Hello,

We lend bomb-disposal equipment to police and airport teams. We need a tracked robot with a gripping arm that can inspect, lift and carry off suspect objects while its operator stays behind cover. We expect to take 100 a year. Units pass from team to team, are driven hard and drop off kerbs. Whatever wears must therefore be replaceable in our own workshop with hand tools and a press.

The robot has to go where people go. For doors it may be at most 820 mm wide. For stair landings it may be at most 1,150 mm long, not counting the arm and with anything that folds folded. It should climb 45 degree slopes and single steps of 300 mm, and reach 1.5 m/s on the flat. Two people lift it into a van, so it should weigh no more than 60 kg.

The arm must reach 1.7 m from its first lifting joint, grip things 2.1 m above the ground, and lift 6 kg at full reach straight ahead. Objects are up to 200 mm wide. The operator must see the way ahead, the surroundings and whatever is being gripped. After a stop or a loss of power, the arm must hold its load where it is.

A mission lasts 3 hours. Our depot chargers are for 48 V batteries. The robot works in rain and is hosed down afterwards, so we ask for IP65. It is worked by radio, and over a cable where radio is forbidden.

You are a machining and sheet-metal shop. You told us that you can take on at most ten new moulds and casting patterns, and that a small crew of fitters builds at benches, without an assembly line.

Kind regards

# The design

## What the stretched arm and the kerb ask

I estimate the masses first, because they load everything else: chassis 39 kg, flippers 10, turret 3, upper arm 8.3, forearm 3.6, wrist 2.5, gripper 2.1. That makes about 69 kg.

- **Full reach:** the payload hangs 1.87 m from the shoulder, so 6 × 9.81 × 1.87 = 110 N m. The arm's own weight adds about 150. The shoulder must hold about 260 N m.
- **Slope:** 69 × 9.81 × sin 45° = 479 N. At a belt radius of 130.5 mm that is 31 N m per track.
- **Kerb landing:** I take 5 g, which is 1.7 kN per side.

## Keeping the robot on its feet

The turret stands over the nose, so that the reach is not spent on crossing the robot's own deck. With the arm stretched and loaded, the mass centre lies about 0.55 m ahead of the vehicle's middle. The front axle is at 0.361 m, so tracks alone would tip. Flippers laid forward touch the ground at 0.73 m and hold it.

| Question | Option | Verdict |
|---|---|---|
| Steps and tipping | Fixed tracks, 1,150 mm long | Axle at 0.43 m: still tips |
| | Flippers at both ends | About 10 kg more |
| | **One front pair** | Chosen |
| Shoulder drive | Worm set as in the turret | Rated 170 N m, 260 needed |
| | **Coaxial strain-wave set** | Chosen; 280 N m |
| Batteries | Inside the hull | Every change opens 20 deck screws and the seal |
| | **Boxes inside the track loops** | Chosen |
| Grip motor | In the tool | Wires must cross the roll joint |
| | **In the wrist, with a shaft through the spindle** | Chosen |

A flipper is 376 mm between axles. Raised by 45°, the underside of its tip is 152 + 266 − 79 = 339 mm up, above the 300 mm step.

## Tracks that survive stairs

Each 86 mm rubber track runs on twin toothed wheels, with a gap of 6 mm that guides its lugs. Nine pairs of rollers at 55 mm pitch carry it. Between them a polyethylene shoe takes stair edges. The roller rail hangs on two brackets, each with 49 N m at 5 g. A rib inside the hull backs each bracket.

The rear drive slides 6 mm each way to tension its track.

The flipper arm lies between the main wheel and the flipper wheel, so these cannot be bolted together. A 17-tooth idler passes through the arm and meshes with a 48-tooth gear on each wheel. The flipper track thus runs at the main track's speed.

## Torque, axis by axis

| Axis | Needed, N m | Rated / peak | Drive |
|---|---|---|---|
| Track, each | 31 | 35 / 60 | 400 W motor, 30:1 |
| Flippers, lifting half the weight | 338 N × 0.376 m = 127 | 170 / 250 | 200 W motor, 25:1, worm 50:1 |
| Turret, stretched on a 30° cross-fall | 260 × sin 30° = 130 | 170 / 250 | Same set |
| Shoulder | 260 | 280 / 480 | 85 mm motor, 160:1 |
| Elbow | 113 | 190 / 480 | Shorter motor, same set |
| Wrist pitch | 23 | 34 / 110 | 50 mm motor, 160:1 |
| Wrist roll, 6 kg held 150 mm off-axis | 9 | 15 / 22 | 132:1, then 52/18 |
| Grip, each finger | 28, for 160 N at the pad | 28 / 40 | 132:1, worm 25:1 |

At full reach the flippers carry about 180 N m. The worm holds this, but the motor cannot drive against it continuously, so the flippers go down before the arm goes out. The controller must enforce that order and keep the flippers down while the arm is out, or the robot would tip; this interlock has still to be programmed, and proved before release. Until the flippers' encoder reads them laid forward, elbow, wrist and pads stay no further than 0.67 m ahead of the vehicle's middle, where the parked pads lie. Even if the whole arm and 6 kg hung there, on level ground they would pull over the front axle with 22.5 × 0.31 = 7 kg m, and raised flippers with at most 10 × 0.38 = 4. The chassis holds 39 × 0.36 = 14 against them.

A double cone clutch inside each large worm wheel protects the teeth when the robot drops. It slips at 2 × 0.1 × 10.5 kN × 41 mm / sin 20° = 250 N m. At a friction of 0.07 that falls to 176, below the 180 of full reach, so each clutch must be set by measured torque.

Crossed-roller bearings of 60 × 90 × 13 carry the turret, shoulder and elbow, and one of 40 × 65 × 10 the wrist. The upper arm tube is 70 mm with a 1.5 mm wall. At 480 N m it sees 480,000 / 5,410 = 89 MPa where it leaves its spigot.

## Fingers that stay parallel

One worm turns two wheels in opposite senses. Each swings a pair of 175 mm links, and outer links keep the pads parallel. They open to 244 mm. A threaded ring and three unevenly spaced pins couple the gripper, one way round only. The worm wheels wear, so each is keyed and pressed onto the middle of its shaft; a bonded one could only be changed together with the shaft.

## Power, stop and wires

Two 48 V, 10 Ah packs give 960 Wh. The stop button, the controller's watchdog and a relay in series make one RUN line. Without it tracks, flippers and arm lose all torque and every brake sets.

Two 2 mm cores and one 3.5 mm bus lead run through the neck, hollow joints and tubes, with a free loop under each joint cover to take the twist. Five driver boards sit in the arm and two in the hull, so motor leads stay short.

## How the pieces are made at 100 robots a year

| Pieces | Material | Process and what it asks |
|---|---|---|
| Hull, deck, battery boxes | 5052 | Laser and bend; 1.2 to 4 mm sheet; deck bolted, the rest welded |
| Housings, front and flipper hubs, joint covers, gear cases, wrist flange and nose, fingers | 6061 | Turned or milled, thinned between screws |
| Rails, mast and arm tubes | 6061 | Sawn stock |
| Axles, flipper and finger shafts, neck, joint plates, spindle | 7075 | Turned |
| Flipper arms, palm plates, inner links | 7075 | Laser-cut, then machined |
| Turret box | A356 | Sand-cast; draft, milled seats |
| Joint drums, elbow bend | A356 | Investment-cast, milled |
| Worms, hub gears, idlers, roll pinion, arm hubs, rotor shafts | 42CrMo4 | Turned; spur gears hobbed; worms, hub gears and idlers hardened |
| Wheels, tip wheels / rollers / pads | PA6 / acetal / TPU | Moulded; draft, even walls |
| Skids, camera hoods, wheel guards | PA12 | Laser-sintered, no tool |
| Track guides | UHMW polyethylene | Milled |

Four moulds, three wax dies, one sand pattern and its core box make nine tools. The 1,000 wheels and 3,600 rollers a year use theirs most.

Tracks, motors, reducers, worm wheels, bearings, brakes, encoders, cameras, radios and batteries are bought.

## Building it at benches, mending it in a workshop

The hull is welded first. The holes for the flipper shafts and their gearbox are then drilled in one jig, and peel shims take up the rest. The gearbox, turret and three joint cartridges are built on the bench. Electronics, running gear, flippers, deck, turret, arm and mast follow. A joint's cover closes only once its leads are plugged in.

Tracks, wheels, rollers, shoes, pads and finger worm wheels come off with screws, rings or a press.

## Check against the brief

One change is still open and not in the model that follows: the quick coupling that takes the arm off for the lift. Until it is settled, the weight holds up the release.

| Target | Verdict |
|---|---|
| Width 820 mm | Met: 744 mm over the end caps |
| Length 1,150 mm | Met: 1,010 mm over the cleats |
| Mass 60 kg | **Missed:** about 69 kg estimated. For the lift the arm must come off at the shoulder, by a quick coupling with a sealed plug: 69 − 16.5 = 52.5 kg. The coupling has to bear 480 N m and adds some mass, and the buyer must say whether two lifts will do |
| Slope 45° | To be tested; 35 N m against 31 leaves little for track losses. If they pass 4 N m, the gearhead must go from 30:1 to at most 40:1, which still gives 1.5 m/s. Tipping at 45° is yet to be calculated |
| Step 300 mm | To be tested; the flipper reaches over it |
| Drops off kerbs | To be tested; rail brackets get 49 N m each at 5 g, but the stress in weld, screws and hull wall must first be worked out; clutches slip at 250 N m |
| 1.5 m/s | Met: 147 rpm gives 2.0 m/s |
| Reach 1.7 m, height 2.1 m | Met: 1.87 m and 2.33 m at the middle of the pads |
| 6 kg straight ahead | To be tested, flippers forward; the shoulder needs 260 of its 280 N m, on estimated masses. If the weighed arm asks more, it must be lightened or the reducer enlarged |
| Objects 200 mm | Met: 244 mm |
| Views | Met: front camera, pan-tilt mast camera, two at the wrist |
| Load held after a stop | Met by calculation for three joints: brakes hold 400 N m at shoulder and elbow against 260 and 113, and 51 at the wrist against 23. Not shown for turret, roll and grip, whose brake torques must be specified |
| 3 h | To be tested; needs a mean draw of 320 W or less, with no reserve. A mission's draw must be added up first; if it is higher, the packs must grow |
| 48 V charging | Open: there is a charge socket in the tail, but we must ask the buyer for the chargers' plug and end voltage, which has to suit lithium-ion packs |
| IP65 | To be tested; lip seals, O-rings, gaskets and a membrane vent |
| Radio and cable | Met for the links: two radios and a tether socket. On the cable the controller must silence both radios, which isn't shown |
| Workshop repair | Met for tracks, wheels, rollers, shoes, pads and finger worm wheels; **missed** for the joints' wave generators and brake discs, which are bonded to their shafts. For these we supply the whole joint cartridge as a ready-built spare, which changes with hand tools but costs more than the worn piece; the buyer's answer to that is still out |
| Ten tools, bench assembly | Nine tools of our own: met only if the supplier bears the moulds for the two tracks. Charged to us, they make eleven, so this must be settled with him |

Weak spots that remain:

- To the side, 6 kg at full reach would tip the robot, so the controller must shorten the reach; its limit at each turret angle is to be calculated before release.
- Parked flippers cover the battery panels and must be raised for a change of packs.
- The shoulder has only 7 per cent in hand, which stays open until the arm is weighed.
- There are 45 kinds of screw, which the fitters must keep apart.

design.py (build123d, millimetres) builds the pieces and their assembly, and ends with product, the parts list, where each made piece names the folder of its shop programs. Part 1 of 6:

FILE: design.py
"""Tracked bomb-disposal robot: two main tracks, two flippers, a six-axis arm and a camera mast."""

import math
from functools import cache
from types import SimpleNamespace

from build123d import *


# ---------------------------------------------------------------- sizes

# Running gear; sizes across the robot are distances from its middle plane
AXLE_X, AXLE_Z = 361, 152
TRACK_Y, TRACK_W, FLIPPER_TRACK_W = 270, 86, 40
TOOTH_PITCH, TOOTH_H, CORD_DEPTH, BELT_BACK, CLEAT_H = 16.4, 5.5, 1.5, 7, 8
MAIN_TEETH, FLIPPER_TEETH, TEETH_PER_CLEAT = 138, 84, 3
WHEEL_TEETH, WHEEL_R, TIP_TEETH, TIP_R = 50, 129, 25, 63.75
WHEEL_W, WHEEL_GAP, HUB_L, HUB_D, HUB_BORE, HUB_CIRCLE, SPOKE_PAIRS = 40, 6, 26, 68, 44, 56, 8
HUB_IN, HUB_OUT = TRACK_Y - WHEEL_GAP / 2 - HUB_L, TRACK_Y + WHEEL_GAP / 2 + HUB_L
ROLLER_D, ROLLER_W, ROLLER_PITCH = 54, 20, 55
ROLLER_Z = CLEAT_H + BELT_BACK + TOOTH_H + ROLLER_D / 2
ROLLER_XS = [ROLLER_PITCH * k for k in range(-4, 5)]
RAIL_L, RAIL_W, RAIL_H, RAIL_WALL, RAIL_Z = 470, 40, 60, 1.5, 64
BRACKET_X, BRACKET_SCREW_Z, BRACKET_SCREW_X = 140, 102.5, 10
BRACKET_H, HEEL_H, HEEL_T = 20, 26, 8  # a rail bracket pulls on its screws low on the wall, and bears on it high up with a heel
FLANGE_D, FLANGE_SQUARE, FLANGE_T, FLANGE_CIRCLE, BARREL_D, BARREL_FLATS, BARREL_L, GEARBOX_CIRCLE = 102, 75, 9, 86, 64, 49, 25, 52
TENSION_TRAVEL, TENSION_X, SLIDE_SCREW, SLIDE_SEAL = 6, -432, (26, 49), (92, 2)  # the drive slides this far each way on an O-ring
SPOKE_T, RIM_T, RIM_RIB = 3, 2.8, (11, 3)  # of a wheel: its spokes, its rim under the teeth, and the height and thickness of the rib inside it
SLEEVE_D, GUIDE_RIB, GUIDE_DEPTH = 8, 6, 6  # sleeves of the wheel screws, and the guide of a flipper track
GUIDE_L, GUIDE_W, GUIDE_H, GUIDE_GROOVE, GUIDE_RAMP, GUIDE_SEAT, GUIDE_FLOAT, GUIDE_POCKET = 440, 34, 11, (9, 8), (25, 5), 5, 3, (144, 6.5, 6)  # the shoe under each rail
GUIDE_SCREWS = [(ROLLER_PITCH * k, 10.5 * side) for k, side in ((-3.5, 1), (-2.5, -1), (-0.5, 1), (0.5, -1), (2.5, 1), (3.5, -1))]  # between the rollers' axles

# Flippers
FLIPPER_L, FLIPPER_DROP = 375.6, 11
FLIPPER_TAPER = math.degrees(math.asin((WHEEL_R - TIP_R) / FLIPPER_L))
ARM_Y, ARM_T = 317, 8
FLIPPER_HUB_Y = 2 * ARM_Y + ARM_T - HUB_OUT
SHAFT_END = FLIPPER_HUB_Y + 24.5  # short of the outer bearing's face, so that the end cap clamps all that lies on the shaft
CAP_Y = FLIPPER_HUB_Y + 25
OUTER_SQUARE, INNER_SQUARE, ARM_SQUARE, ARM_HUB_IN, ARM_HUB_OUT = 20, 18, 30, 306, 338
ARM_DEPTH, ARM_PASS, ARM_SKIN, ARM_WALL = 20, 10.5, 2, 2  # between the wheels, and where it passes under their rims; its face and its ribs
ARM_ROOT, ARM_TIP, ARM_EDGE, ARM_RAIL, ARM_SPINE = 134, 69, 20, 40, 20  # its outline from the two axles and from the wheels' tangents
ARM_WINDOWS = (155, 196), (220, 261), (281, 301)  # from the flippers' axis
HUB_MODULE, HUB_TEETH, IDLER_TEETH, HUB_GEAR_W, HUB_GEAR_WEB, IDLER_BORE, IDLER_BUSH_L = 1.5, 48, 17, 16, 5, 12, 12
IDLER_X = -HUB_MODULE * (HUB_TEETH + IDLER_TEETH) / 2
COVER_H, COVER_FLOOR, COVER_EAR_R, COVER_EARS = 24.5, 6, 45, (20, 110, 235)
SKID_AT, SKID_L, SKID_RIB_PITCH, SKID_SCREWS = 200, 200, 72, ((-36, -22), (36, -22))
SKID_T, SKID_SPAN, SKID_INSET = 4, (-8, 30), TOOTH_H + 0.3  # its sole reaches from behind the arm's face to the track's outer edge
TIP_THROW = 3

# Hull
HULL_X, HULL_Y, HULL_Z, HULL_TOP, HULL_T, HULL_BEND = 458, 212, 90, 258, 2, 3
FLOOR_X, FLOOR_Z, CHINE_Z, RIM_Y = 420, HULL_Z + HULL_T, 134, 182
SLOPE_X, SLOPE = -402, 20
SLOPE_Z = HULL_TOP - (HULL_X + SLOPE_X) * math.tan(math.radians(SLOPE))
RIM_REAR, RIM_FRONT, SILL_X, SILL_W = -378, 425, 100, 36  # the hatch lies between the tail and the sill
GASKET_T, GASKET_FREE, DECK_T, DECK_REAR, DECK_FRONT, DECK_Y = 2, 3, 2, -400, 122, 210
DECK_Z = HULL_TOP + GASKET_T + DECK_T
RIM_SCREWS = [(x, y) for x in (-350, -260, -170, -80, 0, 80) for y in (-194, 194)]
TAIL_SCREWS, SILL_SCREWS = ([(x, y) for y in (-144, -48, 48, 144)] for x in (DECK_REAR + 12, DECK_FRONT - 11))
DECK_SCREWS, RIVET_NUT_D, RIVET_NUT_HEAD = RIM_SCREWS + TAIL_SCREWS + SILL_SCREWS, 6, 10
RIB_XS, RIB_T, CROSS_X, CROSS_H = (58 - AXLE_X, -BRACKET_X, BRACKET_X), 3, 253, 50
POD_L, POD_H, POD_D, POD_Z, POD_T, PANEL_T, PANEL_FLOOR = 394, 121, 73, 182, 1.2, 4, 1.2
PANEL_SCREWS = [(x, y) for x in (-170, -50, 50, 170) for y in (-48.5, 48.5)]
BATTERY_SCREWS, BATTERY_EAR_T, BATTERY_LEAD_X, GROMMET_HOLE = [(x, y) for x in (-158, 158) for y in (-28, 28)], 6, -175, 18
HANDLE_Y, HANDLE_H, HANDLE_T, HANDLE_SCREW_X = 168, 53, 12, 80
MAST_AT, MAST_D, MAST_H, MAST_SCREW, CAMERA_CIRCLE = (-343, 150), 40, 346, 24, 92
ANTENNA_X, ANTENNA_Y, ANTENNA_Z, ANTENNA_STUD = -440, 175, 256, 12
CLAMP_SCREWS = [(-295, y) for y in (-48, 48)]
DECK_SOCKET, DOUBLER_T, DECK_WINDOW = (-346, -88), 3, (140, 424, 178)  # the window lies under the turret box
PANEL_HOLE = 22.3  # takes the 22 mm bodies of buttons, sockets, lamps and camera
TAIL_PORTS = {"Tether socket": -135, "Charge socket": -70, "Stop button": 0, "Main switch": 75}
VENT_Y, VENT_HOLE = 135, 12.2  # an M12 x 1.5 membrane vent in the tail lets the sealed hull breathe
NOSE_PORTS, PORT_Z = {"Front camera": (0,), "Lamp": (-110, 110)}, 200
TRAY_X, TRAY_L, TRAY_W, TRAY_T, TRAY_Z, TRAY_POSTS = 45, 390, 330, 1.5, 103.5, (180, 150)
BOARD_D, BOARD_BORE, BOARD_CIRCLE, BOARD_T = 74, 16, 62, 1.6
POWER_BOARD, POWER_HOLES, POWER_AT, TRAY_POST = (110, 80), (50, 35), (45, 0), 8
DRIVER_PLUGS = {  # x, y and mated height; all stand on the board's underside, which is turned toward the fitter
    "power in": (0, 17, 16.5), "bus in": (0, -23.5, 7.5), "power": (0, 29, 16.5), "bus": (0, -15.5, 7.5), "motor": (30, -4, 17), "brake": (-18, -24, 7.5), "encoder": (-27, -12, 7.5),
    "hall": (-18, 9, 7.5), "camera": (18, -24, 7.5)}
POWER_PLUGS = dict(zip(("Data radio", "Stop button", "Deck socket", "Converter", "Contactor", "Right lamp", "Video radio", "Track driver", "Watchdog", "Controller", "Turret socket", "Left lamp", "Bus"),
                       [(15 * k - 37.5, y) for y in (-30, 30) for k in range(6)] + [(46, -9)]))
TRAY_DRIVERS = [(190, -75), (190, 75)]
TRAY_WINDOWS = [(-132, -120, 20, 44), (-132, 120, 20, 44), (45, 60, 90, 24), (125, -66, 50, 70), (125, 62, 40, 60), (213, 0, 30, 60)]
UNITS = {  # length, width, height and place on the tray of the bought electronics
    "Track driver": (100, 130, 32, (-85, 0)),
    "Controller": (90, 70, 28, (40, 115)),
    "Converter": (74, 60, 30, (40, -115)),
    "Data radio": (70, 50, 20, (-70, -120)),
    "Video radio": (70, 50, 20, (-70, 120)),
    "Fuse block": (44, 34, 24, (45, -62)),
    "Contactor": (40, 36, 52, (160, 0)),
    "Brake chopper": (74, 44, 30, (155, 138)),
    "Precharge unit": (62, 38, 20, (160, -138)),
}

# Worm sets of the flippers and the turret
WORM_MODULE, WORM_D, WORM_TEETH, WORM_WHEEL_W = 2, 25, 50, 16
WORM_AXIS = (WORM_MODULE * WORM_TEETH + WORM_D) / 2
WORM_BASE, WORM_SPAN, WORM_END, WORM_SHIM, WORM_MOTOR_L = 24, 35, 54, 8, 135
WORM_FEET, WORM_DOWELS = [(x, y) for x in (-46, 46) for y in (-92, 46)], [(-34, -92), (55, 35)]
CASE_R, CASE_WALL, CASE_BARREL, CASE_FLOOR = 59, 2.5, 18.5, -25.5
WORM_MOTOR_SCREWS, CLUTCH_D = [(x, y) for x in (-18, 18) for y in (-18, 18)], 72
CLUTCH_FLATS, CONE_D, CONE_ANGLE, SPRING_H, NUT_H, COLLAR_CIRCLE = 36, 84, 20, 3.6, 11, 51
BULKHEAD_SHIM, FRONT_PILOT, FRONT_PLAY, SQUARE_END = 2, 50, 0.2, WORM_BASE + 9  # shims at both ends of the bulkhead, and the half shafts' overlong squares, take up what the welded hull is out
READER_SCREWS, BULKHEAD_T, BULKHEAD_WEB, CROSS_SCREW_ZS, NOSE_SCREW_ZS = [(-9, 49), (9, 49)], 10, 3, (105, 129), (148, 168)

# Turret
TURRET_AT, BOX_REAR, BOX_FRONT, BOX_Y, BOX_H, BOX_WALL, BOX_SIDE, LEDGE_H = (384, 53), 128, 458, 187, 72, 3, 4.5, 12
BOX_SCREWS = [(x, y) for x in (BOX_REAR + 17, BOX_FRONT - 17) for y in (17 - BOX_Y, BOX_Y - 17)]
BOX_RIBS = (0, 40, 75, 105, 140, 180, 212, 270, 305)  # they lead the arm's moment from the bearing into the walls
BOX_SOCKET, TURRET_WHEEL_Z, TURRET_CIRCLE = (160, -43), 26, 104
NECK_D, NECK_TOP, NECK_SCREWS, NECK_DOWEL_X = 116, 98, [(x, y) for x in (-44, 44) for y in (-7, 7)], 26
SHOULDER_Z, SHOULDER_Y, BRACKET_R, BRACKET_T = 456, 30, 52, 28
CAP_T, CAP_SCREWS = 1.5, [(-45, -66), (45, -66), (-38, 22), (38, 22)]

# Arm
UPPER_L, UPPER_RISE, FORE_L, FORE_RISE, HAND_RISE = 830, 28.4, 695, 9, 13
TUBE_WALL, PLATE_R, PLATE_T, PLATE_CIRCLE, PLATE_PILOT, PLATE_TURN = 1.5, 70, 8, 88, 64, -60
SOCKET_WALL, BOND_GAP = 4.6, 0.4  # the spigots are bonded into the tubes
ELBOW_FLANGE_D, ELBOW_FLANGE_T, BEND_R, BEND_RISE, BEND_END = 110, 8, 34, 35, 61
NIP = 0.2  # the gap under each flange that clamps a crossed-roller bearing


def joint_sizes(**given):
    """A joint cartridge. Heights run along its axis, from the output face to the cover."""
    j = SimpleNamespace(**given)
    j.seat = j.face + 1
    j.seat_end = j.seat + j.bearing[2]
    j.start = j.face + j.flange
    j.boss_top = j.cup + j.boss_t
    j.rear_wall = j.spline_top + 3 + j.stator[2]
    j.back = j.rear_wall + j.rotor_bearing[2] + 2
    j.end = j.back + 25
    j.brake_top = j.back + j.brake_t
    j.board = j.back + j.post_on + j.post
    j.middle = round((j.start + j.end) / 2)
    return j


LARGE = joint_sizes(  # shoulder and elbow, round a size 32 strain-wave set
    name="Large", drum=130, wall=3, ribs=12, rib_circle=119, rib_d=8, rib_m=4, pilot=112, face=6, flange=5,
    bearing=(60, 90, 13), land=70, seal=(70, 80, 5), waist=91, cup=24, cup_d=82, boss_d=60, boss_t=5,
    hub_pilot=36, hub_spigot=30, hub_circle=48, hub_m=6, hub_screws=8, spline=47, spline_top=61, spline_d=110,
    spline_circle=100, spline_m=5, spline_screws=8, stator=(85, 55, 39), rotor_bearing=(20, 32, 7), shaft_bore=15.5,
    conduit=(14, 12), brake_d=70, brake_t=17, brake_circle=BOARD_CIRCLE, reader_d=44, post_on=17, post=10, lead_r=38,
    cover_screw=35, tube=70, offset=64, socket=66, spigot=60, collar=30)
SMALL = joint_sizes(  # wrist pitch, round a size 20 strain-wave set
    name="Small", drum=100, wall=3, ribs=8, rib_circle=90, rib_d=7, rib_m=3, pilot=84, face=5, flange=4,
    bearing=(40, 65, 10), land=48, seal=(48, 58, 4), waist=70, cup=19, cup_d=51, boss_d=39, boss_t=4,
    hub_pilot=24, hub_spigot=20, hub_circle=31, hub_m=4, hub_screws=6, spline=35, spline_top=45, spline_d=70,
    spline_circle=62, spline_m=4, spline_screws=6, stator=(50, 31, 18), rotor_bearing=(15, 21, 4), shaft_bore=11,
    conduit=(10, 8.5), brake_d=40, brake_t=15, brake_circle=33, reader_d=40, post_on=0, post=25, lead_r=22.6,
    cover_screw=30, tube=55, offset=55, socket=52, spigot=50, collar=25)
MOTORS = {"shoulder": (LARGE, 39), "elbow": (LARGE, 26), "wrist pitch": (SMALL, 18)}  # each motor's length over its windings
COVER_SKIRT, COVER_ROOM, READER_T, COVER_GASKET_T, KEY_W, KEY_L, KEY_DEPTH, BRAKE_FLAT = 20, 6, 4, 0.8, 3, 8, 1.8, 0.8
HUB_DOWEL_L, ROTOR_SHIM, ROTOR_FLOAT, SHORT_RIB = 30, 1, 0.04, 17
UPPER_TUBE_L, FORE_TUBE_L = UPPER_L - 2 * LARGE.socket, FORE_L - BEND_END - SMALL.socket

# Wrist and gripper; x runs from the pitch axis to the fingertips
WRIST_W, WRIST_WALL, WRIST_REAR, WRIST_FRONT, WRIST_FLANGE_T = 90, 3, -184, 74, 4
GROOVES, GROOVE_ROWS, WRIST_WINDOW, WRIST_LID_CIRCLE = [(-146, 54), (-79, 54)], (-27, -9, 9, 27), 44, 56
END_SCREW_IN, END_SCREW_Y, HOOD_X, HOOD_L, HOOD_W, HOOD_H = 6, 22, 14, 70, 40, 43
HOOD_SCREWS = [(x, y) for x in (-26, 26) for y in (-25, 25)]
ROLL_TEETH, PINION_TEETH, ROLL_BEARINGS, ROLL_CIRCLE, MOTOR_PLATE_X = 52, 18, (44, 66), 26, 17
ROLL_SPIGOT = 18, 2  # centres the roll gear in the spindle
PINION_AT = (ROLL_TEETH + PINION_TEETH) / 2 / math.sqrt(2)
MOTOR_POSTS, WRIST_MOTOR_CIRCLE, WRIST_PIN_D, WRIST_PIN_AT = [(-30, -30), (-30, 30), (30, -30)], 26, 2.5, 11
WRIST_MOTOR_L, WRIST_SHAFT_D, WRIST_POSTS = 114, 8, (8, 32)
COUPLING_X, COUPLING_CIRCLE, PALM_FRONT, PALM_W, PALM_PLATE_T, LINK_T, LINK_BEVEL = 89, 32, 155, 32, 5, 5, 2
COUPLING_ANGLES = (0, 120, 225)  # uneven, so that a tool goes on one way only
GRIP_MODULE, GRIP_WORM_D, GRIP_TEETH, GRIP_WHEEL_W, GRIP_JOURNAL, THRUST_AT, THRUST_H = 1.5, 14.5, 25, 10, 9.98, 14, 5
FINGER_SHAFT_D, FINGER_BUSH_D, FINGER_KEY, WHEEL_ROOM, GUARD_T, PALM_H = 25, 28, (4, 20), 42.4, 1.4, 40
PIVOT_X, PIVOT_Z = 124, (GRIP_MODULE * GRIP_TEETH + GRIP_WORM_D) / 2
LINK_L, LINK_ANGLE, OUTER_PIVOT, DRIVE_SCREW_R = 175, 20.5, (3, 36), 9
LINK_DOWELS, LINK_DOWEL_OUT = [(0, -8.5), (0, 8.5)], 3  # they carry the grip's torque from a finger shaft into blind holes in its links, at 94 MPa
PIN_L = PALM_W + 2 * PALM_PLATE_T + 1
PALM_SCREWS, PIVOT_RECESS = [(106.5, -8), (106.5, 8), (149, -15.5), (149, 15.5)], (43, 0.5)
FINGER_END, FINGER_FACE, PAD_L, PAD_W, PAD_H, PAD_SCREW_X = 100, -10, 85, 30, 11, 14
PAD_TOE = 0.3  # the rear land is lower by what the pins' play and the links' spring open the tips

# ISO metric fasteners, by thread size
PITCH = {3: 0.5, 4: 0.7, 5: 0.8, 6: 1, 8: 1.25, 10: 1.5, 12: 1.75}
CORE = {3: 2.5, 4: 3.3, 5: 4.2, 6: 5, 8: 6.8, 10: 8.5, 12: 10.2}
CLEAR = {3: 3.4, 4: 4.5, 5: 5.5, 6: 6.6, 8: 9, 10: 11}
CAP_HEAD, BUTTON_HEAD = {3: 5.5, 4: 7, 5: 8.5, 6: 10}, {3: 5.7, 4: 7.6, 5: 9.5, 6: 10.5}
CLINCH = {3: (4.2, 6.3, 1.5), 4: (5.4, 7.9, 11.2), 5: (6.4, 8.7, 11.2), 6: (8.7, 11, 14.3)}  # shank, body and height of clinch nuts, blind from M4
STANDOFF_D = 7.1  # of an M4 clinch standoff
SLIP = 0.04  # off a spigot that slides into its bore
TIGHT = 0.02  # off a bore that a bearing or a dowel is pressed into
SPRUNG = 0.1  # what a spring pin is thicker than its hole, at the least
SQUEEZE = 0.2  # what a rubber gasket is thicker than its gap

# ---------------------------------------------------------------- places and features

FLIP, SHARP = Rot(180, 0, 0), "sharp"
FLANK = math.tan(math.radians(20))  # the pressure angle of all gears and worms
BASE, TOP = (Align.CENTER, Align.CENTER, Align.MIN), (Align.CENTER, Align.CENTER, Align.MAX)


def polar(r, angle):
    return r * math.cos(math.radians(angle)), r * math.sin(math.radians(angle))


def pressed(d):
    """The seat of a bearing's outer ring; a miniature bearing has play for only half the usual interference."""
    return d - (TIGHT if d > 25 else TIGHT / 2)


def frame(origin, z, x):
    return Location(Plane(origin, x_dir=x, z_dir=z))


def up(z):
    return Pos(0, 0, z)


def spots(points, z=0, under=False):
    """Places on the face at height z, their own z pointing out of it."""
    return [Pos(x, y, z) * FLIP if under else Pos(x, y, z) for x, y in points]


def around(count, circle, start=0):
    return [polar(circle / 2, start + 360 * k / count) for k in range(count)]


def corners(x, y, centre=(0, 0)):
    return [(centre[0] + i * x, centre[1] + k * y) for i in (-1, 1) for k in (-1, 1)]


def on(place, inner):
    return [place * p for p in inner]


def flat(points, plane=Plane.XY):
    """A polygon; a third number rounds that corner."""
    face = Face(Wire.make_polygon([(p[0], p[1], 0) for p in points]))
    for x, y, radius in (p for p in points if len(p) == 3):
        face = face.fillet_2d(radius, [face.vertices().sort_by_distance((x, y, 0))[0]])
    return plane * (face if face.normal_at().Z > 0 else -face)


def section(*points, edge=0.4):
    """Half the section of a turned piece, from (diameter, height) corners; square outer edges get a lead-in, unless marked SHARP."""
    ring = [Vector(p[0] / 2, p[1]) for p in points]
    turning = sum(a.cross(b).Z for a, b in zip(ring, ring[1:] + ring[:1]))
    outline = []
    for before, corner, after, point in zip(ring[-1:] + ring[:-1], ring, ring[1:] + ring[:1], points):
        a, b = corner - before, after - corner
        square = abs(a.dot(b)) < 1e-6 and a.cross(b).Z * turning > 0
        if edge and square and SHARP not in point and corner.X > 0 and min(a.length, b.length) > 2.4 * edge:
            outline += [corner - a.normalized() * edge, corner + b.normalized() * edge]
        else:
            outline.append(corner)
    return flat([(p.X, p.Y) for p in outline], Plane.XZ)


def turn(*points, edge=0.4, mode=Mode.ADD):
    revolve(section(*points, edge=edge), Axis.Z, mode=mode)


def holes(where, *steps):
    """One hole at each place, from its (diameter, depth) corners."""
    hole = Solid.revolve(section((0, 0), *((d, -depth) for d, depth in steps), edge=0), 360, Axis.Z)
    add([place * hole for place in where], mode=Mode.SUBTRACT)


def bore(where, d, depth, point=False, mouth=0):
    """Plain holes; point leaves the drill's cone at the bottom, and mouth is a lead-in chamfer."""
    holes(where, *[(d + 2 * mouth, 0)] * bool(mouth), (d, mouth), (d, depth), (0, depth + 0.3 * d * point))


def tap(where, m, depth, through=False):
    """Threads at their major diameter; a blind one is drilled three pitches deeper."""
    drilled = depth + round(3 * PITCH[m])
    holes(where, (m, 0), (m, depth), *([(0, depth)] if through else [(CORE[m], depth), (CORE[m], drilled), (0, drilled + 0.3 * CORE[m])]))


def sink(where, m, depth):
    """Clearance holes, countersunk for ISO 10642 heads."""
    holes(where, (2.24 * m, 0), (CLEAR[m], (2.24 * m - CLEAR[m]) / 2), (CLEAR[m], depth), (0, depth))


def counterbore(where, m, depth, head):
    holes(where, (CAP_HEAD[m] + 1, 0), (CAP_HEAD[m] + 1, head), (CLEAR[m], head), (CLEAR[m], depth), (0, depth))


def folded(points, t, radius, plane):
    """The section of a bent sheet, from the corners of its outer face, anticlockwise."""
    path = [Vector(*p) for p in points]
    inward = [Vector(a.Y - b.Y, b.X - a.X).normalized() for a, b in zip(path, path[1:])]
    inner = [p + (a + b) * (t / (1 + a.dot(b))) for p, a, b in zip(path, inward[:1] + inward, inward + inward[-1:])]
    sides = [[(p.X, p.Y, r) if 0 < k < len(path) - 1 else (p.X, p.Y) for k, p in enumerate(line)] for line, r in ((path, radius + t), (inner, radius))]
    return flat(sides[0] + sides[1][::-1], plane)


def tooth_outline(module, teeth, backlash, root, foot, tip, shift=0, slopes=(FLANK, FLANK)):
    """Involute teeth from foot to tip, one of them on +x. slopes: those of the cutter's two flanks; shift moves the cutter outward."""
    pitch, step, edges = module * teeth / 2, 360 / teeth, []

    def flank(r, side):
        slope = slopes[side > 0]
        involute = lambda radius: math.tan(a := math.acos(min(pitch / math.hypot(1, slope) / radius, 1))) - a
        return side * math.degrees((math.pi * module / 4 + shift * slope - backlash / 2) / pitch + involute(pitch) - involute(r))

    for at in (k * step for k in range(teeth)):
        for side in (-1, 1):
            edges.append(Edge.make_three_point_arc(*(polar(r, at + flank(r, side)) for r in (foot, (foot + tip) / 2, tip))))
            if foot > root:
                edges.append(Edge.make_line(*(polar(r, at + flank(foot, side)) for r in (root, foot))))
        for r, start, end in ((tip, flank(tip, -1), flank(tip, 1)), (root, flank(foot, 1), step + flank(foot, -1))):
            edges.append(Edge.make_three_point_arc(*(polar(r, at + a) for a in (start, (start + end) / 2, end))))
    return Face(Wire(edges))


def gear_outline(module, teeth, backlash):
    pitch, root = module * teeth / 2, module * (teeth / 2 - 1.25)
    return tooth_outline(module, teeth, backlash, root, max(pitch / math.hypot(1, FLANK), root), pitch + module)


def gear_teeth(module, teeth, z0, z1, backlash=0.15):
    """Trims a turned blank to its spur teeth between two heights."""
    gear = Solid.extrude(up(z0 - 1) * gear_outline(module, teeth, backlash), (0, 0, z1 - z0 + 2))
    add(Solid.make_cylinder(module * (teeth / 2 + 2), z1 - z0, Plane.XY.offset(z0)) - gear, mode=Mode.SUBTRACT)


def throated_teeth(module, teeth, worm_d, width, outside, backlash=0.25):
    """The rim of a worm wheel: its throat, flanks and roots wrap a right-hand worm, so that they touch it along a line."""
    sections, worm_r = [], worm_d / 2
    for z in (width * k / 6 for k in range(-3, 4)):
        wrap, lean = math.asin(z / worm_r), module * z / worm_r ** 2 / 2
        root, tip = (module * teeth / 2 + worm_r - math.sqrt((worm_r + k * module) ** 2 - z ** 2) for k in (1.25, -1))
        slopes = [FLANK * math.cos(wrap) + side * lean for side in (1, -1)]
        outline = tooth_outline(module, teeth, backlash, root, root, min(tip, outside / 2), worm_r * (1 - math.cos(wrap)), slopes)
        sections.append(Pos(0, 0, z) * Rot(0, 0, math.degrees(wrap / teeth)) * outline.outer_wire())
    add(Solid.make_loft(sections, ruled=True))


def worm_thread(module, d, turns):
    """Cuts a right-hand, single-start worm of 20 degrees; its groove crosses +x at z = 0."""
    lead, root, tip = math.pi * module, d / 2 - 1.2 * module, d / 2 + module + 0.3
    half = lambda r: lead / 4 + (r - d / 2) * FLANK
    groove = flat([(root, -half(root)), (tip, -half(tip)), (tip, half(tip)), (root, half(root))], Plane.XZ)
    one = Solid.sweep(groove, Wire([Edge.make_helix(lead, lead, d / 2)]), is_frenet=True)
    for k in range(-turns, turns):
        add(up(k * lead) * one, mode=Mode.SUBTRACT)


def inside_corners(sketch):
    """The corners of a sketch that a mill leaves round."""
    filled = lambda v: sum(any(face.is_inside((v.X + x, v.Y + y, v.Z)) for face in sketch.faces()) for x, y in around(36, 0.4, 3))
    return [v for v in sketch.vertices() if filled(v) > 19]


def keyway(d, width, depth, z0, z1):
    with Locations(up(z0)):
        Box(d / 2 + depth, width, z1 - z0, align=(Align.MIN, Align.CENTER, Align.MIN), mode=Mode.SUBTRACT)


def cross_hole(d, z):
    """Where a pin goes in through a round of diameter d."""
    return frame((d / 2, 0, z), (1, 0, 0), (0, 1, 0))


def flats(size, z0, z1):
    """Four flats on a shaft."""
    with BuildSketch(Plane.XY.offset(z0)) as outside:
        Rectangle(2 * size, 2 * size)
        Rectangle(size, size, mode=Mode.SUBTRACT)
    extrude(outside.sketch, z1 - z0, mode=Mode.SUBTRACT)


def slab(face, z0, z1, mode=Mode.ADD):
    extrude(up(z0) * face, z1 - z0, dir=(0, 0, 1), mode=mode)


# ---------------------------------------------------------------- hull

ACROSS = Plane.XZ.offset(-HULL_Y)  # seen from the right, x to the front
CHINE_END = FLOOR_X - HULL_BEND, FLOOR_Z
TAIL_LINE = [(RIM_REAR, HULL_TOP), (SLOPE_X, HULL_TOP), (-HULL_X, SLOPE_Z), (-HULL_X, CHINE_Z), (-CHINE_END[0], CHINE_END[1])]
NOSE_LINE = [CHINE_END, (HULL_X, CHINE_Z), (HULL_X, HULL_TOP), (RIM_FRONT, HULL_TOP)]


def side_wall(side, x=0, z=0, inside=False):
    """A place on a side wall of the hull, its own z pointing outward."""
    return frame((x, side * (HULL_Y - HULL_T * inside), z), (0, side, 0), (1, 0, 0))


def end_wall(end, y):
    return frame((end * HULL_X, y, PORT_Z), (end, 0, 0), (0, 1, 0))


def antenna_foot(side):
    """On the sloping tail, with z square to it."""
    return Pos(ANTENNA_X, side * ANTENNA_Y, HULL_TOP - (SLOPE_X - ANTENNA_X) * math.tan(math.radians(SLOPE))) * Rot(0, -SLOPE, 0)


BULKHEAD_Y, SLIDE_SCREWS = WORM_BASE + BULKHEAD_T / 2, corners(*SLIDE_SCREW)
CROSS_SCREWS = [frame((CROSS_X - RIB_T, BULKHEAD_Y, z), (-1, 0, 0), (0, 1, 0)) for z in CROSS_SCREW_ZS]
NOSE_SCREWS = [frame((HULL_X, BULKHEAD_Y, z), (1, 0, 0), (0, 1, 0)) for z in NOSE_SCREW_ZS]
TENSION_SCREWS = [(0, -11), (0, 11)]
RAIL_SCREWS = [(x + dx, BRACKET_SCREW_Z) for x in (-BRACKET_X, BRACKET_X) for dx in (-BRACKET_SCREW_X, BRACKET_SCREW_X)]


def make_hull_tub():  # the seams fill the bend reliefs at its corners; weld beads aren't drawn
    bend = HULL_T + HULL_BEND
    low, high = HULL_Z + bend, HULL_TOP - bend
    rim_rear, rim_front = RIM_REAR + HULL_T, RIM_FRONT - HULL_T
    outline = [(-FLOOR_X, low), (FLOOR_X, low), (HULL_X, CHINE_Z, bend), (HULL_X, HULL_TOP, bend), (RIM_FRONT, HULL_TOP), (RIM_FRONT, high - 3),
               (rim_front, high - 3), (rim_front, high), (rim_rear, high), (rim_rear, high - 3), (RIM_REAR, high - 3),
               (RIM_REAR, HULL_TOP), (SLOPE_X, HULL_TOP, bend), (-HULL_X, SLOPE_Z, bend), (-HULL_X, CHINE_Z, bend)]
    with BuildPart() as tub:
        extrude(flat(outline, ACROSS), HULL_T, dir=(0, -1, 0))
        extrude(folded([(HULL_Y, high - 9), (HULL_Y, HULL_TOP), (RIM_Y, HULL_TOP)], HULL_T, HULL_BEND, Plane.YZ.offset(rim_rear)), rim_front - rim_rear, dir=(1, 0, 0))
        mirror(about=Plane.XZ)
        extrude(folded([(-HULL_Y, low + 9), (-HULL_Y, HULL_Z), (HULL_Y, HULL_Z), (HULL_Y, low + 9)], HULL_T, HULL_BEND, Plane.YZ), FLOOR_X, both=True)
        for side in (1, -1):
            with BuildSketch(Plane(side_wall(side, -AXLE_X, AXLE_Z))):  # the drive slides to tension its track
                SlotCenterToCenter(2 * TENSION_TRAVEL, BARREL_D + 0.4)
            extrude(amount=-HULL_T, mode=Mode.SUBTRACT)
            bore(on(side_wall(side, -AXLE_X, AXLE_Z), spots(SLIDE_SCREWS)), CLINCH[6][0], HULL_T)
            bore([side_wall(side, AXLE_X, AXLE_Z)], FRONT_PILOT, HULL_T)  # drilled after welding, in one jig with the screw holes of the housings and the bulkhead
            bore(on(side_wall(side, AXLE_X, AXLE_Z), spots(around(4, FLANGE_CIRCLE, 45))) + [side_wall(side, *p) for p in RAIL_SCREWS], CLEAR[6], HULL_T)
            bore(on(side_wall(side, TENSION_X, AXLE_Z), spots(TENSION_SCREWS)), CLEAR[5], HULL_T)
            bore(on(side_wall(side, 0, POD_Z), spots(BATTERY_SCREWS)), CLINCH[4][0], HULL_T)
            bore([side_wall(side, BATTERY_LEAD_X, POD_Z)], PANEL_HOLE, HULL_T)
        bore(spots(RIM_SCREWS, HULL_TOP), RIVET_NUT_D, HULL_T)
        bore(spots(corners(*TRAY_POSTS, (TRAY_X, 0)), FLOOR_Z), STANDOFF_D, HULL_T)
    return tub.part


def end_panel(line, end):
    """The sheet of nose or tail between the side walls, notched for the bends of the floor."""
    extrude(folded(line, HULL_T, HULL_BEND, Plane.XZ), HULL_Y - HULL_T, both=True)
    with Locations(*(Pos(end * CHINE_END[0], y, CHINE_END[1]) * Rot(0, -45 * end, 0) for y in (HULL_T - HULL_Y, HULL_Y - HULL_T))):
        Box(10, 8, 8, mode=Mode.SUBTRACT)


def make_tail_panel():
    with BuildPart() as panel:
        end_panel(TAIL_LINE, -1)
        bore([end_wall(-1, y) for y in TAIL_PORTS.values()], PANEL_HOLE, HULL_T)
        bore([end_wall(-1, VENT_Y)], VENT_HOLE, HULL_T)
        bore(spots(TAIL_SCREWS, HULL_TOP), RIVET_NUT_D, HULL_T)
        bore([antenna_foot(side) for side in (1, -1)], 17, HULL_T)
    return panel.part


def make_nose_panel():
    with BuildPart() as panel:
        end_panel(NOSE_LINE, 1)
        bore([end_wall(1, y) for ys in NOSE_PORTS.values() for y in ys], PANEL_HOLE, HULL_T)
        bore(NOSE_SCREWS, CLEAR[6], HULL_T)
        bore(spots(BOX_SCREWS[2:], HULL_TOP), CLINCH[6][1] + 1, HULL_T)
    return panel.part


def make_wall_rib():  # leads the moment of a rail bracket or the rear axle into floor and rim
    wall, top = HULL_Y - HULL_T, HULL_TOP - HULL_T
    with BuildPart() as rib:
        extrude(flat([(wall, FLOOR_Z + 4), (wall, top - 4), (wall - 4, top), (wall - 14, top), (RIM_Y + 2, CHINE_Z), (RIM_Y + 2, FLOOR_Z), (wall - 4, FLOOR_Z)]), RIB_T / 2, both=True)
    return rib.part


def make_cross_member():  # with the nose panel it takes the flippers' torque: 250 N m over 203 mm is 1.2 kN, in the plane of each sheet
    wall, top = HULL_Y - HULL_T, FLOOR_Z + CROSS_H
    half = [(wall - 4, FLOOR_Z), (wall, FLOOR_Z + 4), (wall, FLOOR_Z + CROSS_H / 2), (60, top)]
    with BuildPart() as member:
        extrude(flat(half + [(-y, z) for y, z in half[::-1]]), RIB_T)
        bore(spots([(BULKHEAD_Y, z) for z in CROSS_SCREW_ZS], RIB_T), CLEAR[6], RIB_T)
        bore(spots([(y, FLOOR_Z + 21) for y in (-130, -90, -50, -10, 70, 110)], RIB_T), 22, RIB_T)
    return member.part


def make_sill():  # the front edge of the hatch
    with BuildPart() as sill:
        with Locations((SILL_X + SILL_W / 2, 0)):
            Box(SILL_W, 2 * RIM_Y, HULL_T, align=TOP)
        bore(spots(SILL_SCREWS), RIVET_NUT_D, HULL_T)
    return sill.part


def make_fore_deck():  # welded on, so that the turret is bolted to metal and stays when the deck comes off
    (rear, front, y), thick, tab = DECK_WINDOW, DECK_Z - HULL_TOP, 28
    half = [(rear, y - tab, 10), (rear + tab, y - tab, 10), (rear + tab, y, 10), (front, y, 20)]
    with BuildPart() as deck:
        slab(deck_outline(DECK_FRONT + 2, HULL_X), -thick, 0)
        slab(flat(half + [(x, -y, r) for x, y, r in half[::-1]]), -thick, 0, Mode.SUBTRACT)
        bore(spots(BOX_SCREWS), CLINCH[6][0], thick)
    return deck.part


def make_antenna_foot():
    rise = (ANTENNA_Z - antenna_foot(1).position.Z) / math.cos(math.radians(SLOPE))
    lean = 14 * math.tan(math.radians(SLOPE))
    with BuildPart() as foot:
        extrude(flat([(-12, 0), (16, 0), (16, rise - lean * 16 / 14), (-12, rise + lean * 12 / 14)], Plane.XZ), 14, both=True)
        tap([Rot(0, SLOPE, 0) * up(ANTENNA_Z - antenna_foot(1).position.Z)], 12, 16, through=True)
    return foot.part


def make_battery_box():
    x, y, bend = POD_L / 2 - 1, POD_H / 2 - 1, 2 * POD_T
    with BuildPart() as box:
        extrude(folded([(y, 0), (y, POD_D), (-y, POD_D), (-y, 0)], POD_T, POD_T, Plane.YZ), x - bend - 1, both=True)
        extrude(folded([(x, 0), (x, POD_D), (-x, POD_D), (-x, 0)], POD_T, POD_T, Plane.XZ), y - bend - 1, both=True)
        with Locations(*((0, k * (y - POD_T / 2)) for k in (-1, 1))):  # the long walls close the corners
            Box(2 * x, POD_T, POD_D - bend - 2, align=BASE)
        with Locations(*((k * (x - POD_T / 2), 0) for k in (-1, 1))):
            Box(POD_T, 2 * (y - POD_T - 0.5), POD_D - bend - 2, align=BASE)
        with BuildSketch(Plane.XY.offset(POD_D)):
            RectangleRounded(POD_L - 36, POD_H - 36, 6)
        extrude(amount=-POD_T, mode=Mode.SUBTRACT)
        bore(spots(PANEL_SCREWS, POD_D), CLINCH[3][0], POD_T)
    return box.part


def make_side_panel():
    half, high, diamond, rib = POD_L / 2 - 5, POD_H / 2 - 7, 51, 4
    with BuildPart() as panel:
        with BuildSketch():
            RectangleRounded(POD_L, POD_H, 3)
        extrude(amount=PANEL_T)
        with BuildSketch(Plane.XY.offset(PANEL_T)) as fields:
            Rectangle(2 * half, 2 * high)
            Rectangle(POD_L, rib, mode=Mode.SUBTRACT)
            Rectangle(rib, POD_H, mode=Mode.SUBTRACT)
            for x in (diamond - half, half - diamond):
                outer, inner = (flat([(x + u, v) for u, v in around(4, 2 * r)]) for r in (diamond + 4, diamond - 2))
                add(outer - inner, mode=Mode.SUBTRACT)
            fillet(fields.vertices(), 2.6)
        extrude(amount=PANEL_FLOOR - PANEL_T, mode=Mode.SUBTRACT)
        bore(spots(PANEL_SCREWS, PANEL_FLOOR), CLEAR[3], PANEL_FLOOR)
    return panel.part


def deck_outline(rear=DECK_REAR, front=DECK_FRONT):
    return flat([(rear, -DECK_Y, 5), (front, -DECK_Y, 5), (front, DECK_Y, 5), (rear, DECK_Y, 5)])


def make_deck_gasket():  # closed-cell EPDM; the heads of the rivet nuts stop the deck at a third of squeeze
    with BuildPart() as gasket:
        slab(deck_outline(), 0, GASKET_FREE)
        slab(flat([(RIM_REAR, -RIM_Y, 3), (SILL_X, -RIM_Y, 3), (SILL_X, RIM_Y, 3), (RIM_REAR, RIM_Y, 3)]), 0, GASKET_FREE, Mode.SUBTRACT)
        bore(spots(DECK_SCREWS, GASKET_FREE), RIVET_NUT_HEAD + 0.4, GASKET_FREE)
    return gasket.part


HANDLE_SCREWS, MAST_SCREWS = corners(HANDLE_SCREW_X, HANDLE_Y), corners(MAST_SCREW, MAST_SCREW, MAST_AT)


def make_deck():
    with BuildPart() as deck:
        slab(deck_outline(), -DECK_T, 0)
        bore(spots(DECK_SCREWS + CLAMP_SCREWS), CLEAR[4], DECK_T)
        bore(spots(HANDLE_SCREWS), CLEAR[6], DECK_T)
        bore(spots(MAST_SCREWS), CLEAR[5], DECK_T)
        bore(spots([MAST_AT]), GROMMET_HOLE, DECK_T)
        bore(spots([DECK_SOCKET]), PANEL_HOLE, DECK_T)
    return deck.part


def make_mast_doubler():  # bonded under the deck
    x, y = RIM_REAR + 1, RIM_Y - 1
    with BuildPart() as doubler:
        slab(flat([(x, y, 5), (x, y - 115, 5), (x + 115, y - 115, 60), (x + 115, y, 5)]), -DOUBLER_T, 0)
        bore(spots(MAST_SCREWS), CLINCH[5][0], DOUBLER_T)
        bore(spots([MAST_AT]), 30, DOUBLER_T)
    return doubler.part


def make_handle():
    with BuildPart() as handle:
        with BuildSketch():
            add(flat([(-90, 0), (-70, 0), (-70, 24, 6), (-62, 37, 6), (62, 37, 6), (70, 24, 6), (70, 0), (90, 0), (90, 26, 6), (68, HANDLE_H, 6), (-68, HANDLE_H, 6), (-90, 26, 6)]))
            with Locations(*((x, HANDLE_H - 8) for x in (-42, 0, 42))):
                SlotOverall(35, 6, mode=Mode.SUBTRACT)
        extrude(amount=HANDLE_T / 2, both=True)
        tap([frame((x, 0, 0), (0, -1, 0), (1, 0, 0)) for x in (-HANDLE_SCREW_X, HANDLE_SCREW_X)], 6, 16)
    return handle.part


def make_mast_foot():
    with BuildPart() as foot:
        with BuildSketch():
            RectangleRounded(66, 66, 5)
        extrude(amount=8)
        bore([up(8)], MAST_D + 0.2, 4)
        bore([up(4)], 30, 4)
        bore(spots(corners(MAST_SCREW, MAST_SCREW), 8), CLEAR[5], 8)
    return foot.part


def make_mast_tube():
    with BuildPart() as tube:
        turn((MAST_D - 2 * TUBE_WALL, 0), (MAST_D, 0), (MAST_D, MAST_H - 7), (MAST_D - 2 * TUBE_WALL, MAST_H - 7), edge=0)
    return tube.part


def make_mast_flange():
    with BuildPart() as flange:
        turn((MAST_D + 0.2, -6), (112, -6), (112, 0), (30, 0), (30, -3), (MAST_D + 0.2, -3))
        slab(Face(Wire.make_circle(40), [Wire.make_circle(26)]), -6, -2.5, Mode.SUBTRACT)
        bore(spots(around(4, CAMERA_CIRCLE, 45)), CLEAR[5], 6)
    return flange.part


def unit_screws(name):
    length, width, _, centre = UNITS[name]
    return [(centre[0] + k * (length / 2 + 5), centre[1] + k * (width / 2 - 6)) for k in (-1, 1)]


BOARD_SCREWS = around(3, BOARD_CIRCLE, 30)
TRAY_NUTS = [p for name in UNITS for p in unit_screws(name)] + corners(*POWER_HOLES, POWER_AT) + [(x + dx, y + dy) for x, y in TRAY_DRIVERS for dx, dy in BOARD_SCREWS]


def make_tray():  # carries the electronics
    with BuildPart() as tray:
        with BuildSketch():
            with Locations((TRAY_X, 0)):
                RectangleRounded(TRAY_L, TRAY_W, 8)
            for length, width, _, centre in [*UNITS.values(), (*POWER_BOARD, 0, POWER_AT)]:
                with Locations(centre):
                    RectangleRounded(length - 22, width - 22, 5, mode=Mode.SUBTRACT)
            with Locations(*TRAY_DRIVERS):
                Circle(22, mode=Mode.SUBTRACT)
            for x, y, length, width in TRAY_WINDOWS:
                with Locations((x, y)):
                    RectangleRounded(length, width, 5, mode=Mode.SUBTRACT)
        extrude(amount=-TRAY_T)
        bore(spots(corners(*TRAY_POSTS, (TRAY_X, 0))), CLEAR[4], TRAY_T)
        bore(spots(TRAY_NUTS), CLINCH[3][0], TRAY_T)
    return tray.part


def make_driver_board():
    with BuildPart() as board:
        Cylinder(BOARD_D / 2, BOARD_T, align=BASE)
        bore([up(BOARD_T)], BOARD_BORE, BOARD_T)
        bore(spots(BOARD_SCREWS, BOARD_T), 3.2, BOARD_T)
    return board.part


def make_power_board():
    with BuildPart() as board:
        Box(*POWER_BOARD, BOARD_T, align=BASE)
        bore(spots(corners(*POWER_HOLES), BOARD_T), 3.2, BOARD_T)
    return board.part


# ---------------------------------------------------------------- running gear

DRAFT = math.tan(math.radians(0.6))
TOOTH_GROOVE, WHEEL_DISH = 6.2, 18  # the spokes are this high at the hub, where the wheel's mould parts
WHEEL_RIM = WHEEL_R - TOOTH_GROOVE - RIM_T

def moulded_wheel(radius, teeth, rim, hub, spoke, thickness, dish, parting=0):
    """Toothed rim, pairs of spokes that are dished on one side, and a plain hub. The teeth taper away from the flat side, all inside the rim away from the parting; a groove lies on +x."""
    def rim_outline(z):
        r, less, edges = radius - z * DRAFT, z * DRAFT, []
        mouth = math.sqrt(r * r - (4.5 + less) ** 2)
        groove = flat([(mouth, -4.5 - less), (r - TOOTH_GROOVE, -3 - less, 1), (r - TOOTH_GROOVE, 3 + less, 1), (mouth, 4.5 + less)]).edges().sort_by(Axis.X)[:-1]
        land = Edge.make_three_point_arc((mouth, 4.5 + less), polar(r, 180 / teeth), Vector(mouth, -4.5 - less).rotate(Axis.Z, 360 / teeth))
        return up(z) * Wire([edge.rotate(Axis.Z, 360 * k / teeth) for k in range(teeth) for edge in (*groove, land)])

    def spoke_outline(z):
        half, ((x0, y0), (x1, y1), (x2, y2)) = thickness / 2 - taper(z), spoke
        flare = y2 + half + 3 * (y1 - y2) / (x2 - x1)  # so that the spoke meets the rim squarely
        return up(z) * flat([(x0, y0 - half), (x1, y1 - half, 12), (x2, y2 - half), (x2, flare + 0.6), (x2 - 3, flare), (x1, y1 + half, 12), (x0, y0 + half)]).outer_wire()

    taper, levels = lambda z: abs(z - parting) * DRAFT, sorted({0, parting, WHEEL_W})
    add(Solid.make_loft([rim_outline(0), rim_outline(WHEEL_W)], ruled=True))
    turn((0, 0), *((2 * (rim + taper(z)), z) for z in levels), (0, WHEEL_W), edge=0, mode=Mode.SUBTRACT)
    holes(spots(around(teeth, 2 * radius - 9.6, 180 / teeth), WHEEL_W), (4.8, 0), (4.1, WHEEL_W - 3), (0, WHEEL_W - 3))  # the teeth are cored
    blade = Solid.make_loft([spoke_outline(z) for z in levels], ruled=True)
    add([Rot(0, 0, 360 * k / SPOKE_PAIRS) * b for k in range(SPOKE_PAIRS) for b in (blade, blade.mirror(Plane.XZ))])
    turn((0, dish[0][1]), *dish, (0, WHEEL_W), edge=0, mode=Mode.SUBTRACT)
    turn((0, 0), *((hub + 2 * (taper(HUB_L) - taper(z)), z) for z in (*levels[:-1], HUB_L)), (0, HUB_L), edge=0)


def guide_groove(radius):
    """Runs round the middle of the teeth, and takes the rib of a flipper track."""
    low, high, floor = (WHEEL_W - GUIDE_RIB - 1) / 2, (WHEEL_W + GUIDE_RIB + 1) / 2, 2 * (radius - GUIDE_DEPTH)
    turn((floor, low), (2 * radius + 2, low), (2 * radius + 2, high), (floor, high), edge=0, mode=Mode.SUBTRACT)


def make_wheel():
    high, thick = RIM_RIB
    with BuildPart() as wheel:
        moulded_wheel(WHEEL_R, WHEEL_TEETH, WHEEL_RIM, HUB_D, [(32, 6), (88, 17.5), (120.8, 8)], SPOKE_T, [(142, WHEEL_DISH), (224, WHEEL_W)], WHEEL_DISH)
        inner, outer = 2 * (WHEEL_RIM - high), 2 * WHEEL_RIM + 1
        turn((inner, WHEEL_DISH), (outer, WHEEL_DISH), (outer, WHEEL_DISH + thick), (inner + 0.2, WHEEL_DISH + thick), edge=0)  # the rib carries the rim from spoke to spoke
        bore([up(HUB_L)], HUB_BORE, HUB_L)
        bore(spots(around(6, HUB_CIRCLE), HUB_L), SLEEVE_D + 0.2, HUB_L)
        inner, outer, lean = HUB_BORE + 4.4, HUB_D - 4.4, 2 * DRAFT * (HUB_L - 3)
        with BuildPart(mode=Mode.SUBTRACT):  # cored between the screws
            turn((inner + lean, 3), (outer - lean, 3), (outer, HUB_L), (inner, HUB_L), edge=0)
            holes(spots(around(6, HUB_CIRCLE), HUB_L), (12, 0), (12 + lean, HUB_L - 3), (0, HUB_L - 3))
        guide_groove(WHEEL_R)
    return wheel.part


def make_tip_wheel():
    with BuildPart() as wheel:
        moulded_wheel(TIP_R, TIP_TEETH, TIP_R - 9, 51, [(23.5, 4.5), (43, 9), (55.5, 5)], 2.8, [(51.4, HUB_L), (100, WHEEL_W)])
        bore([up(HUB_L)], HUB_BORE, HUB_L)
        guide_groove(TIP_R)
    return wheel.part


def make_wheel_spacer():  # the gap between two wheels guides the track
    with BuildPart() as spacer:
        turn((HUB_BORE + 0.1, 0), (HUB_D, 0), (HUB_D, WHEEL_GAP), (HUB_BORE + 0.1, WHEEL_GAP))
        bore(spots(around(6, HUB_CIRCLE), WHEEL_GAP), SLEEVE_D + 0.2, WHEEL_GAP)
    return spacer.part


def make_hub_ring():
    with BuildPart() as ring:
        turn((HUB_BORE, 0), (HUB_D, 0), (HUB_D, 4), (38, 4), (38, 2.2), (HUB_BORE, 2.2))
        bore(spots(around(6, HUB_CIRCLE), 4), CLEAR[5], 4)
    return ring.part


AXLE_START = HULL_Y - BARREL_L + 6.5


def make_rear_axle():  # z is the distance from the robot's middle; its screw draws it against the collar of the gearmotor's shaft, and it floats in its bearings
    start, seal, spigot = AXLE_START, HULL_Y + FLANGE_T + 0.5, HUB_BORE - 0.1
    with BuildPart() as axle:
        turn((14, start), (25, start), (25, seal), (30, seal), (30, HUB_IN - 8), (HUB_D, HUB_IN - 8), (HUB_D, HUB_IN), (spigot, HUB_IN), (spigot, HUB_OUT + 2),
             (38, HUB_OUT + 2), (38, HUB_IN + 2), (26, HUB_IN + 2), (26, HUB_IN - 12), (14, HUB_IN - 12, SHARP))
        keyway(14, 5, 2.3, start, HUB_IN - 12)  # DIN 6885, for the gearmotor's 14 mm shaft
        tap(spots(around(6, HUB_CIRCLE), HUB_IN), 5, 8, through=True)
    return axle.part


SLIDE_D, JACK_Z = 104, 5.2
SLIDE_POCKETS, SLIDE_POCKET_DEPTH = [(-35, 35), (82, 98), (145, 163), (197, 215), (262, 278)], 5
JACK = frame((-SLIDE_D / 2, 0, JACK_Z), (-1, 0, 0), (0, 1, 0))
SEAL_GROOVE = SLIDE_SEAL[0] + SLIDE_SEAL[1], 2.5, 1.5  # its middle diameter, width and depth


def make_rear_housing():  # two 6905 bearings and the gearmotor's 42 mm pilot; its clamp screws are reached through the spokes
    seat, blank, (ring, wide, deep) = 42 - TIGHT, 134, SEAL_GROOVE
    with BuildPart() as housing:
        turn((seat, -BARREL_L), (BARREL_D, -BARREL_L), (BARREL_D, 0), (blank, 0, SHARP), (blank, FLANGE_T, SHARP), (seat, FLANGE_T), (seat, 0), (38, 0), (38, -10), (seat, -10))
        with BuildSketch(Plane.XY.offset(-BARREL_L)) as outline:
            Circle(SLIDE_D / 2)
            RectangleRounded(2 * (SLIDE_SCREW[0] + TENSION_TRAVEL) + 15, 2 * SLIDE_SCREW[1] + 15, 7.5)
            fillet(inside_corners(outline), 6.5)
            with Locations(*SLIDE_SCREWS):
                SlotCenterToCenter(2 * TENSION_TRAVEL, CLEAR[6], mode=Mode.SUBTRACT)
        extrude(amount=BARREL_L + FLANGE_T, mode=Mode.INTERSECT)
        flats(BARREL_FLATS, -BARREL_L, -HULL_T - 2)
        with BuildSketch(Plane.XY.offset(FLANGE_T)):  # pockets, clear of the screws
            for start, end in SLIDE_POCKETS:
                SlotArc(Edge.make_circle(43, start_angle=start, end_angle=end), 13)
        extrude(amount=-SLIDE_POCKET_DEPTH, mode=Mode.SUBTRACT)
        turn((ring - wide, 0), (ring + wide, 0), (ring + wide, deep), (ring - wide, deep), edge=0, mode=Mode.SUBTRACT)
        bore(spots(around(4, GEARBOX_CIRCLE, 45), FLANGE_T), CLEAR[5], FLANGE_T + BARREL_L)
        tap([JACK], 5, 23)
    return housing.part


def make_seal_cap():
    with BuildPart() as cap:
        turn((40, 0), (HUB_D, 0), (HUB_D, 8), (32, 8), (32, 5), (40, 5))
        sink(spots(around(4, GEARBOX_CIRCLE, 45), 8), 5, 8)
    return cap.part


def make_tension_block():
    with BuildPart() as block:
        with BuildSketch():
            RectangleRounded(12, 34, 2)
        extrude(amount=12)
        tap(spots(TENSION_SCREWS, 12), 5, 12, through=True)
        bore([frame((-6, 0, JACK_Z), (-1, 0, 0), (0, 1, 0))], CLEAR[5], 12)
    return block.part


FRONT_SEAL, FRONT_SPIGOT = (56, 2), 3  # an O-ring seals a front housing on the wall
FRONT_GROOVE = sum(FRONT_SEAL), *SEAL_GROOVE[1:]


def make_front_housing():  # one 6905 bearing and a lip seal; its spigot has play in the drilled wall, so that it settles on its half shaft before the screws are tightened
    ring, wide, deep = FRONT_GROOVE
    with BuildPart() as housing:
        turn((42 - TIGHT, -FRONT_SPIGOT), (FRONT_PILOT - FRONT_PLAY, -FRONT_SPIGOT), (FRONT_PILOT - FRONT_PLAY, 0), (FLANGE_D, 0), (FLANGE_D, 8), (56, 8), (56, 14), (40, 14), (40, 9), (36, 9), (36, 6), (42 - TIGHT, 6))
        with BuildSketch(Plane.XY.offset(-FRONT_SPIGOT)):
            RectangleRounded(FLANGE_SQUARE, FLANGE_SQUARE, 7.5)
        extrude(amount=17, mode=Mode.INTERSECT)
        turn((ring - wide, 0), (ring + wide, 0), (ring + wide, deep), (ring - wide, deep), edge=0, mode=Mode.SUBTRACT)
        tap(spots(around(4, FLANGE_CIRCLE, 45), 8), 6, 8, through=True)
    return housing.part


SHAFT_COLLAR, FRONT_HUB_IN, FRONT_HUB_OUT, FRONT_HUB_LAND = HULL_Y + 6, HUB_IN - 4, HUB_OUT + 3, 11
SHAFT_CLIPS = (SHAFT_COLLAR - 10.3, FRONT_HUB_OUT)


def make_flipper_shaft():  # z is the distance from the robot's middle
    clips = [p for z in SHAFT_CLIPS for p in ((25, z), (23.9, z), (23.9, z + 1.3), (25, z + 1.3))]
    with BuildPart() as shaft:
        turn((0, 3), (22, 3), (22, HULL_Y - 14), (25, HULL_Y - 9), *clips[:4], (25, SHAFT_COLLAR), (30, SHAFT_COLLAR), (30, FRONT_HUB_IN - 2), (28, FRONT_HUB_IN - 2),
             (28, FRONT_HUB_IN), (25, FRONT_HUB_IN), *clips[4:], (25, ARM_HUB_OUT), (20, ARM_HUB_OUT), (20, SHAFT_END), (0, SHAFT_END))
        flats(INNER_SQUARE - SLIP, 3, SQUARE_END)
        flats(OUTER_SQUARE + 0.2, ARM_HUB_IN, ARM_HUB_OUT + 0.2)
        tap([up(SHAFT_END)], 6, 15)
    return shaft.part
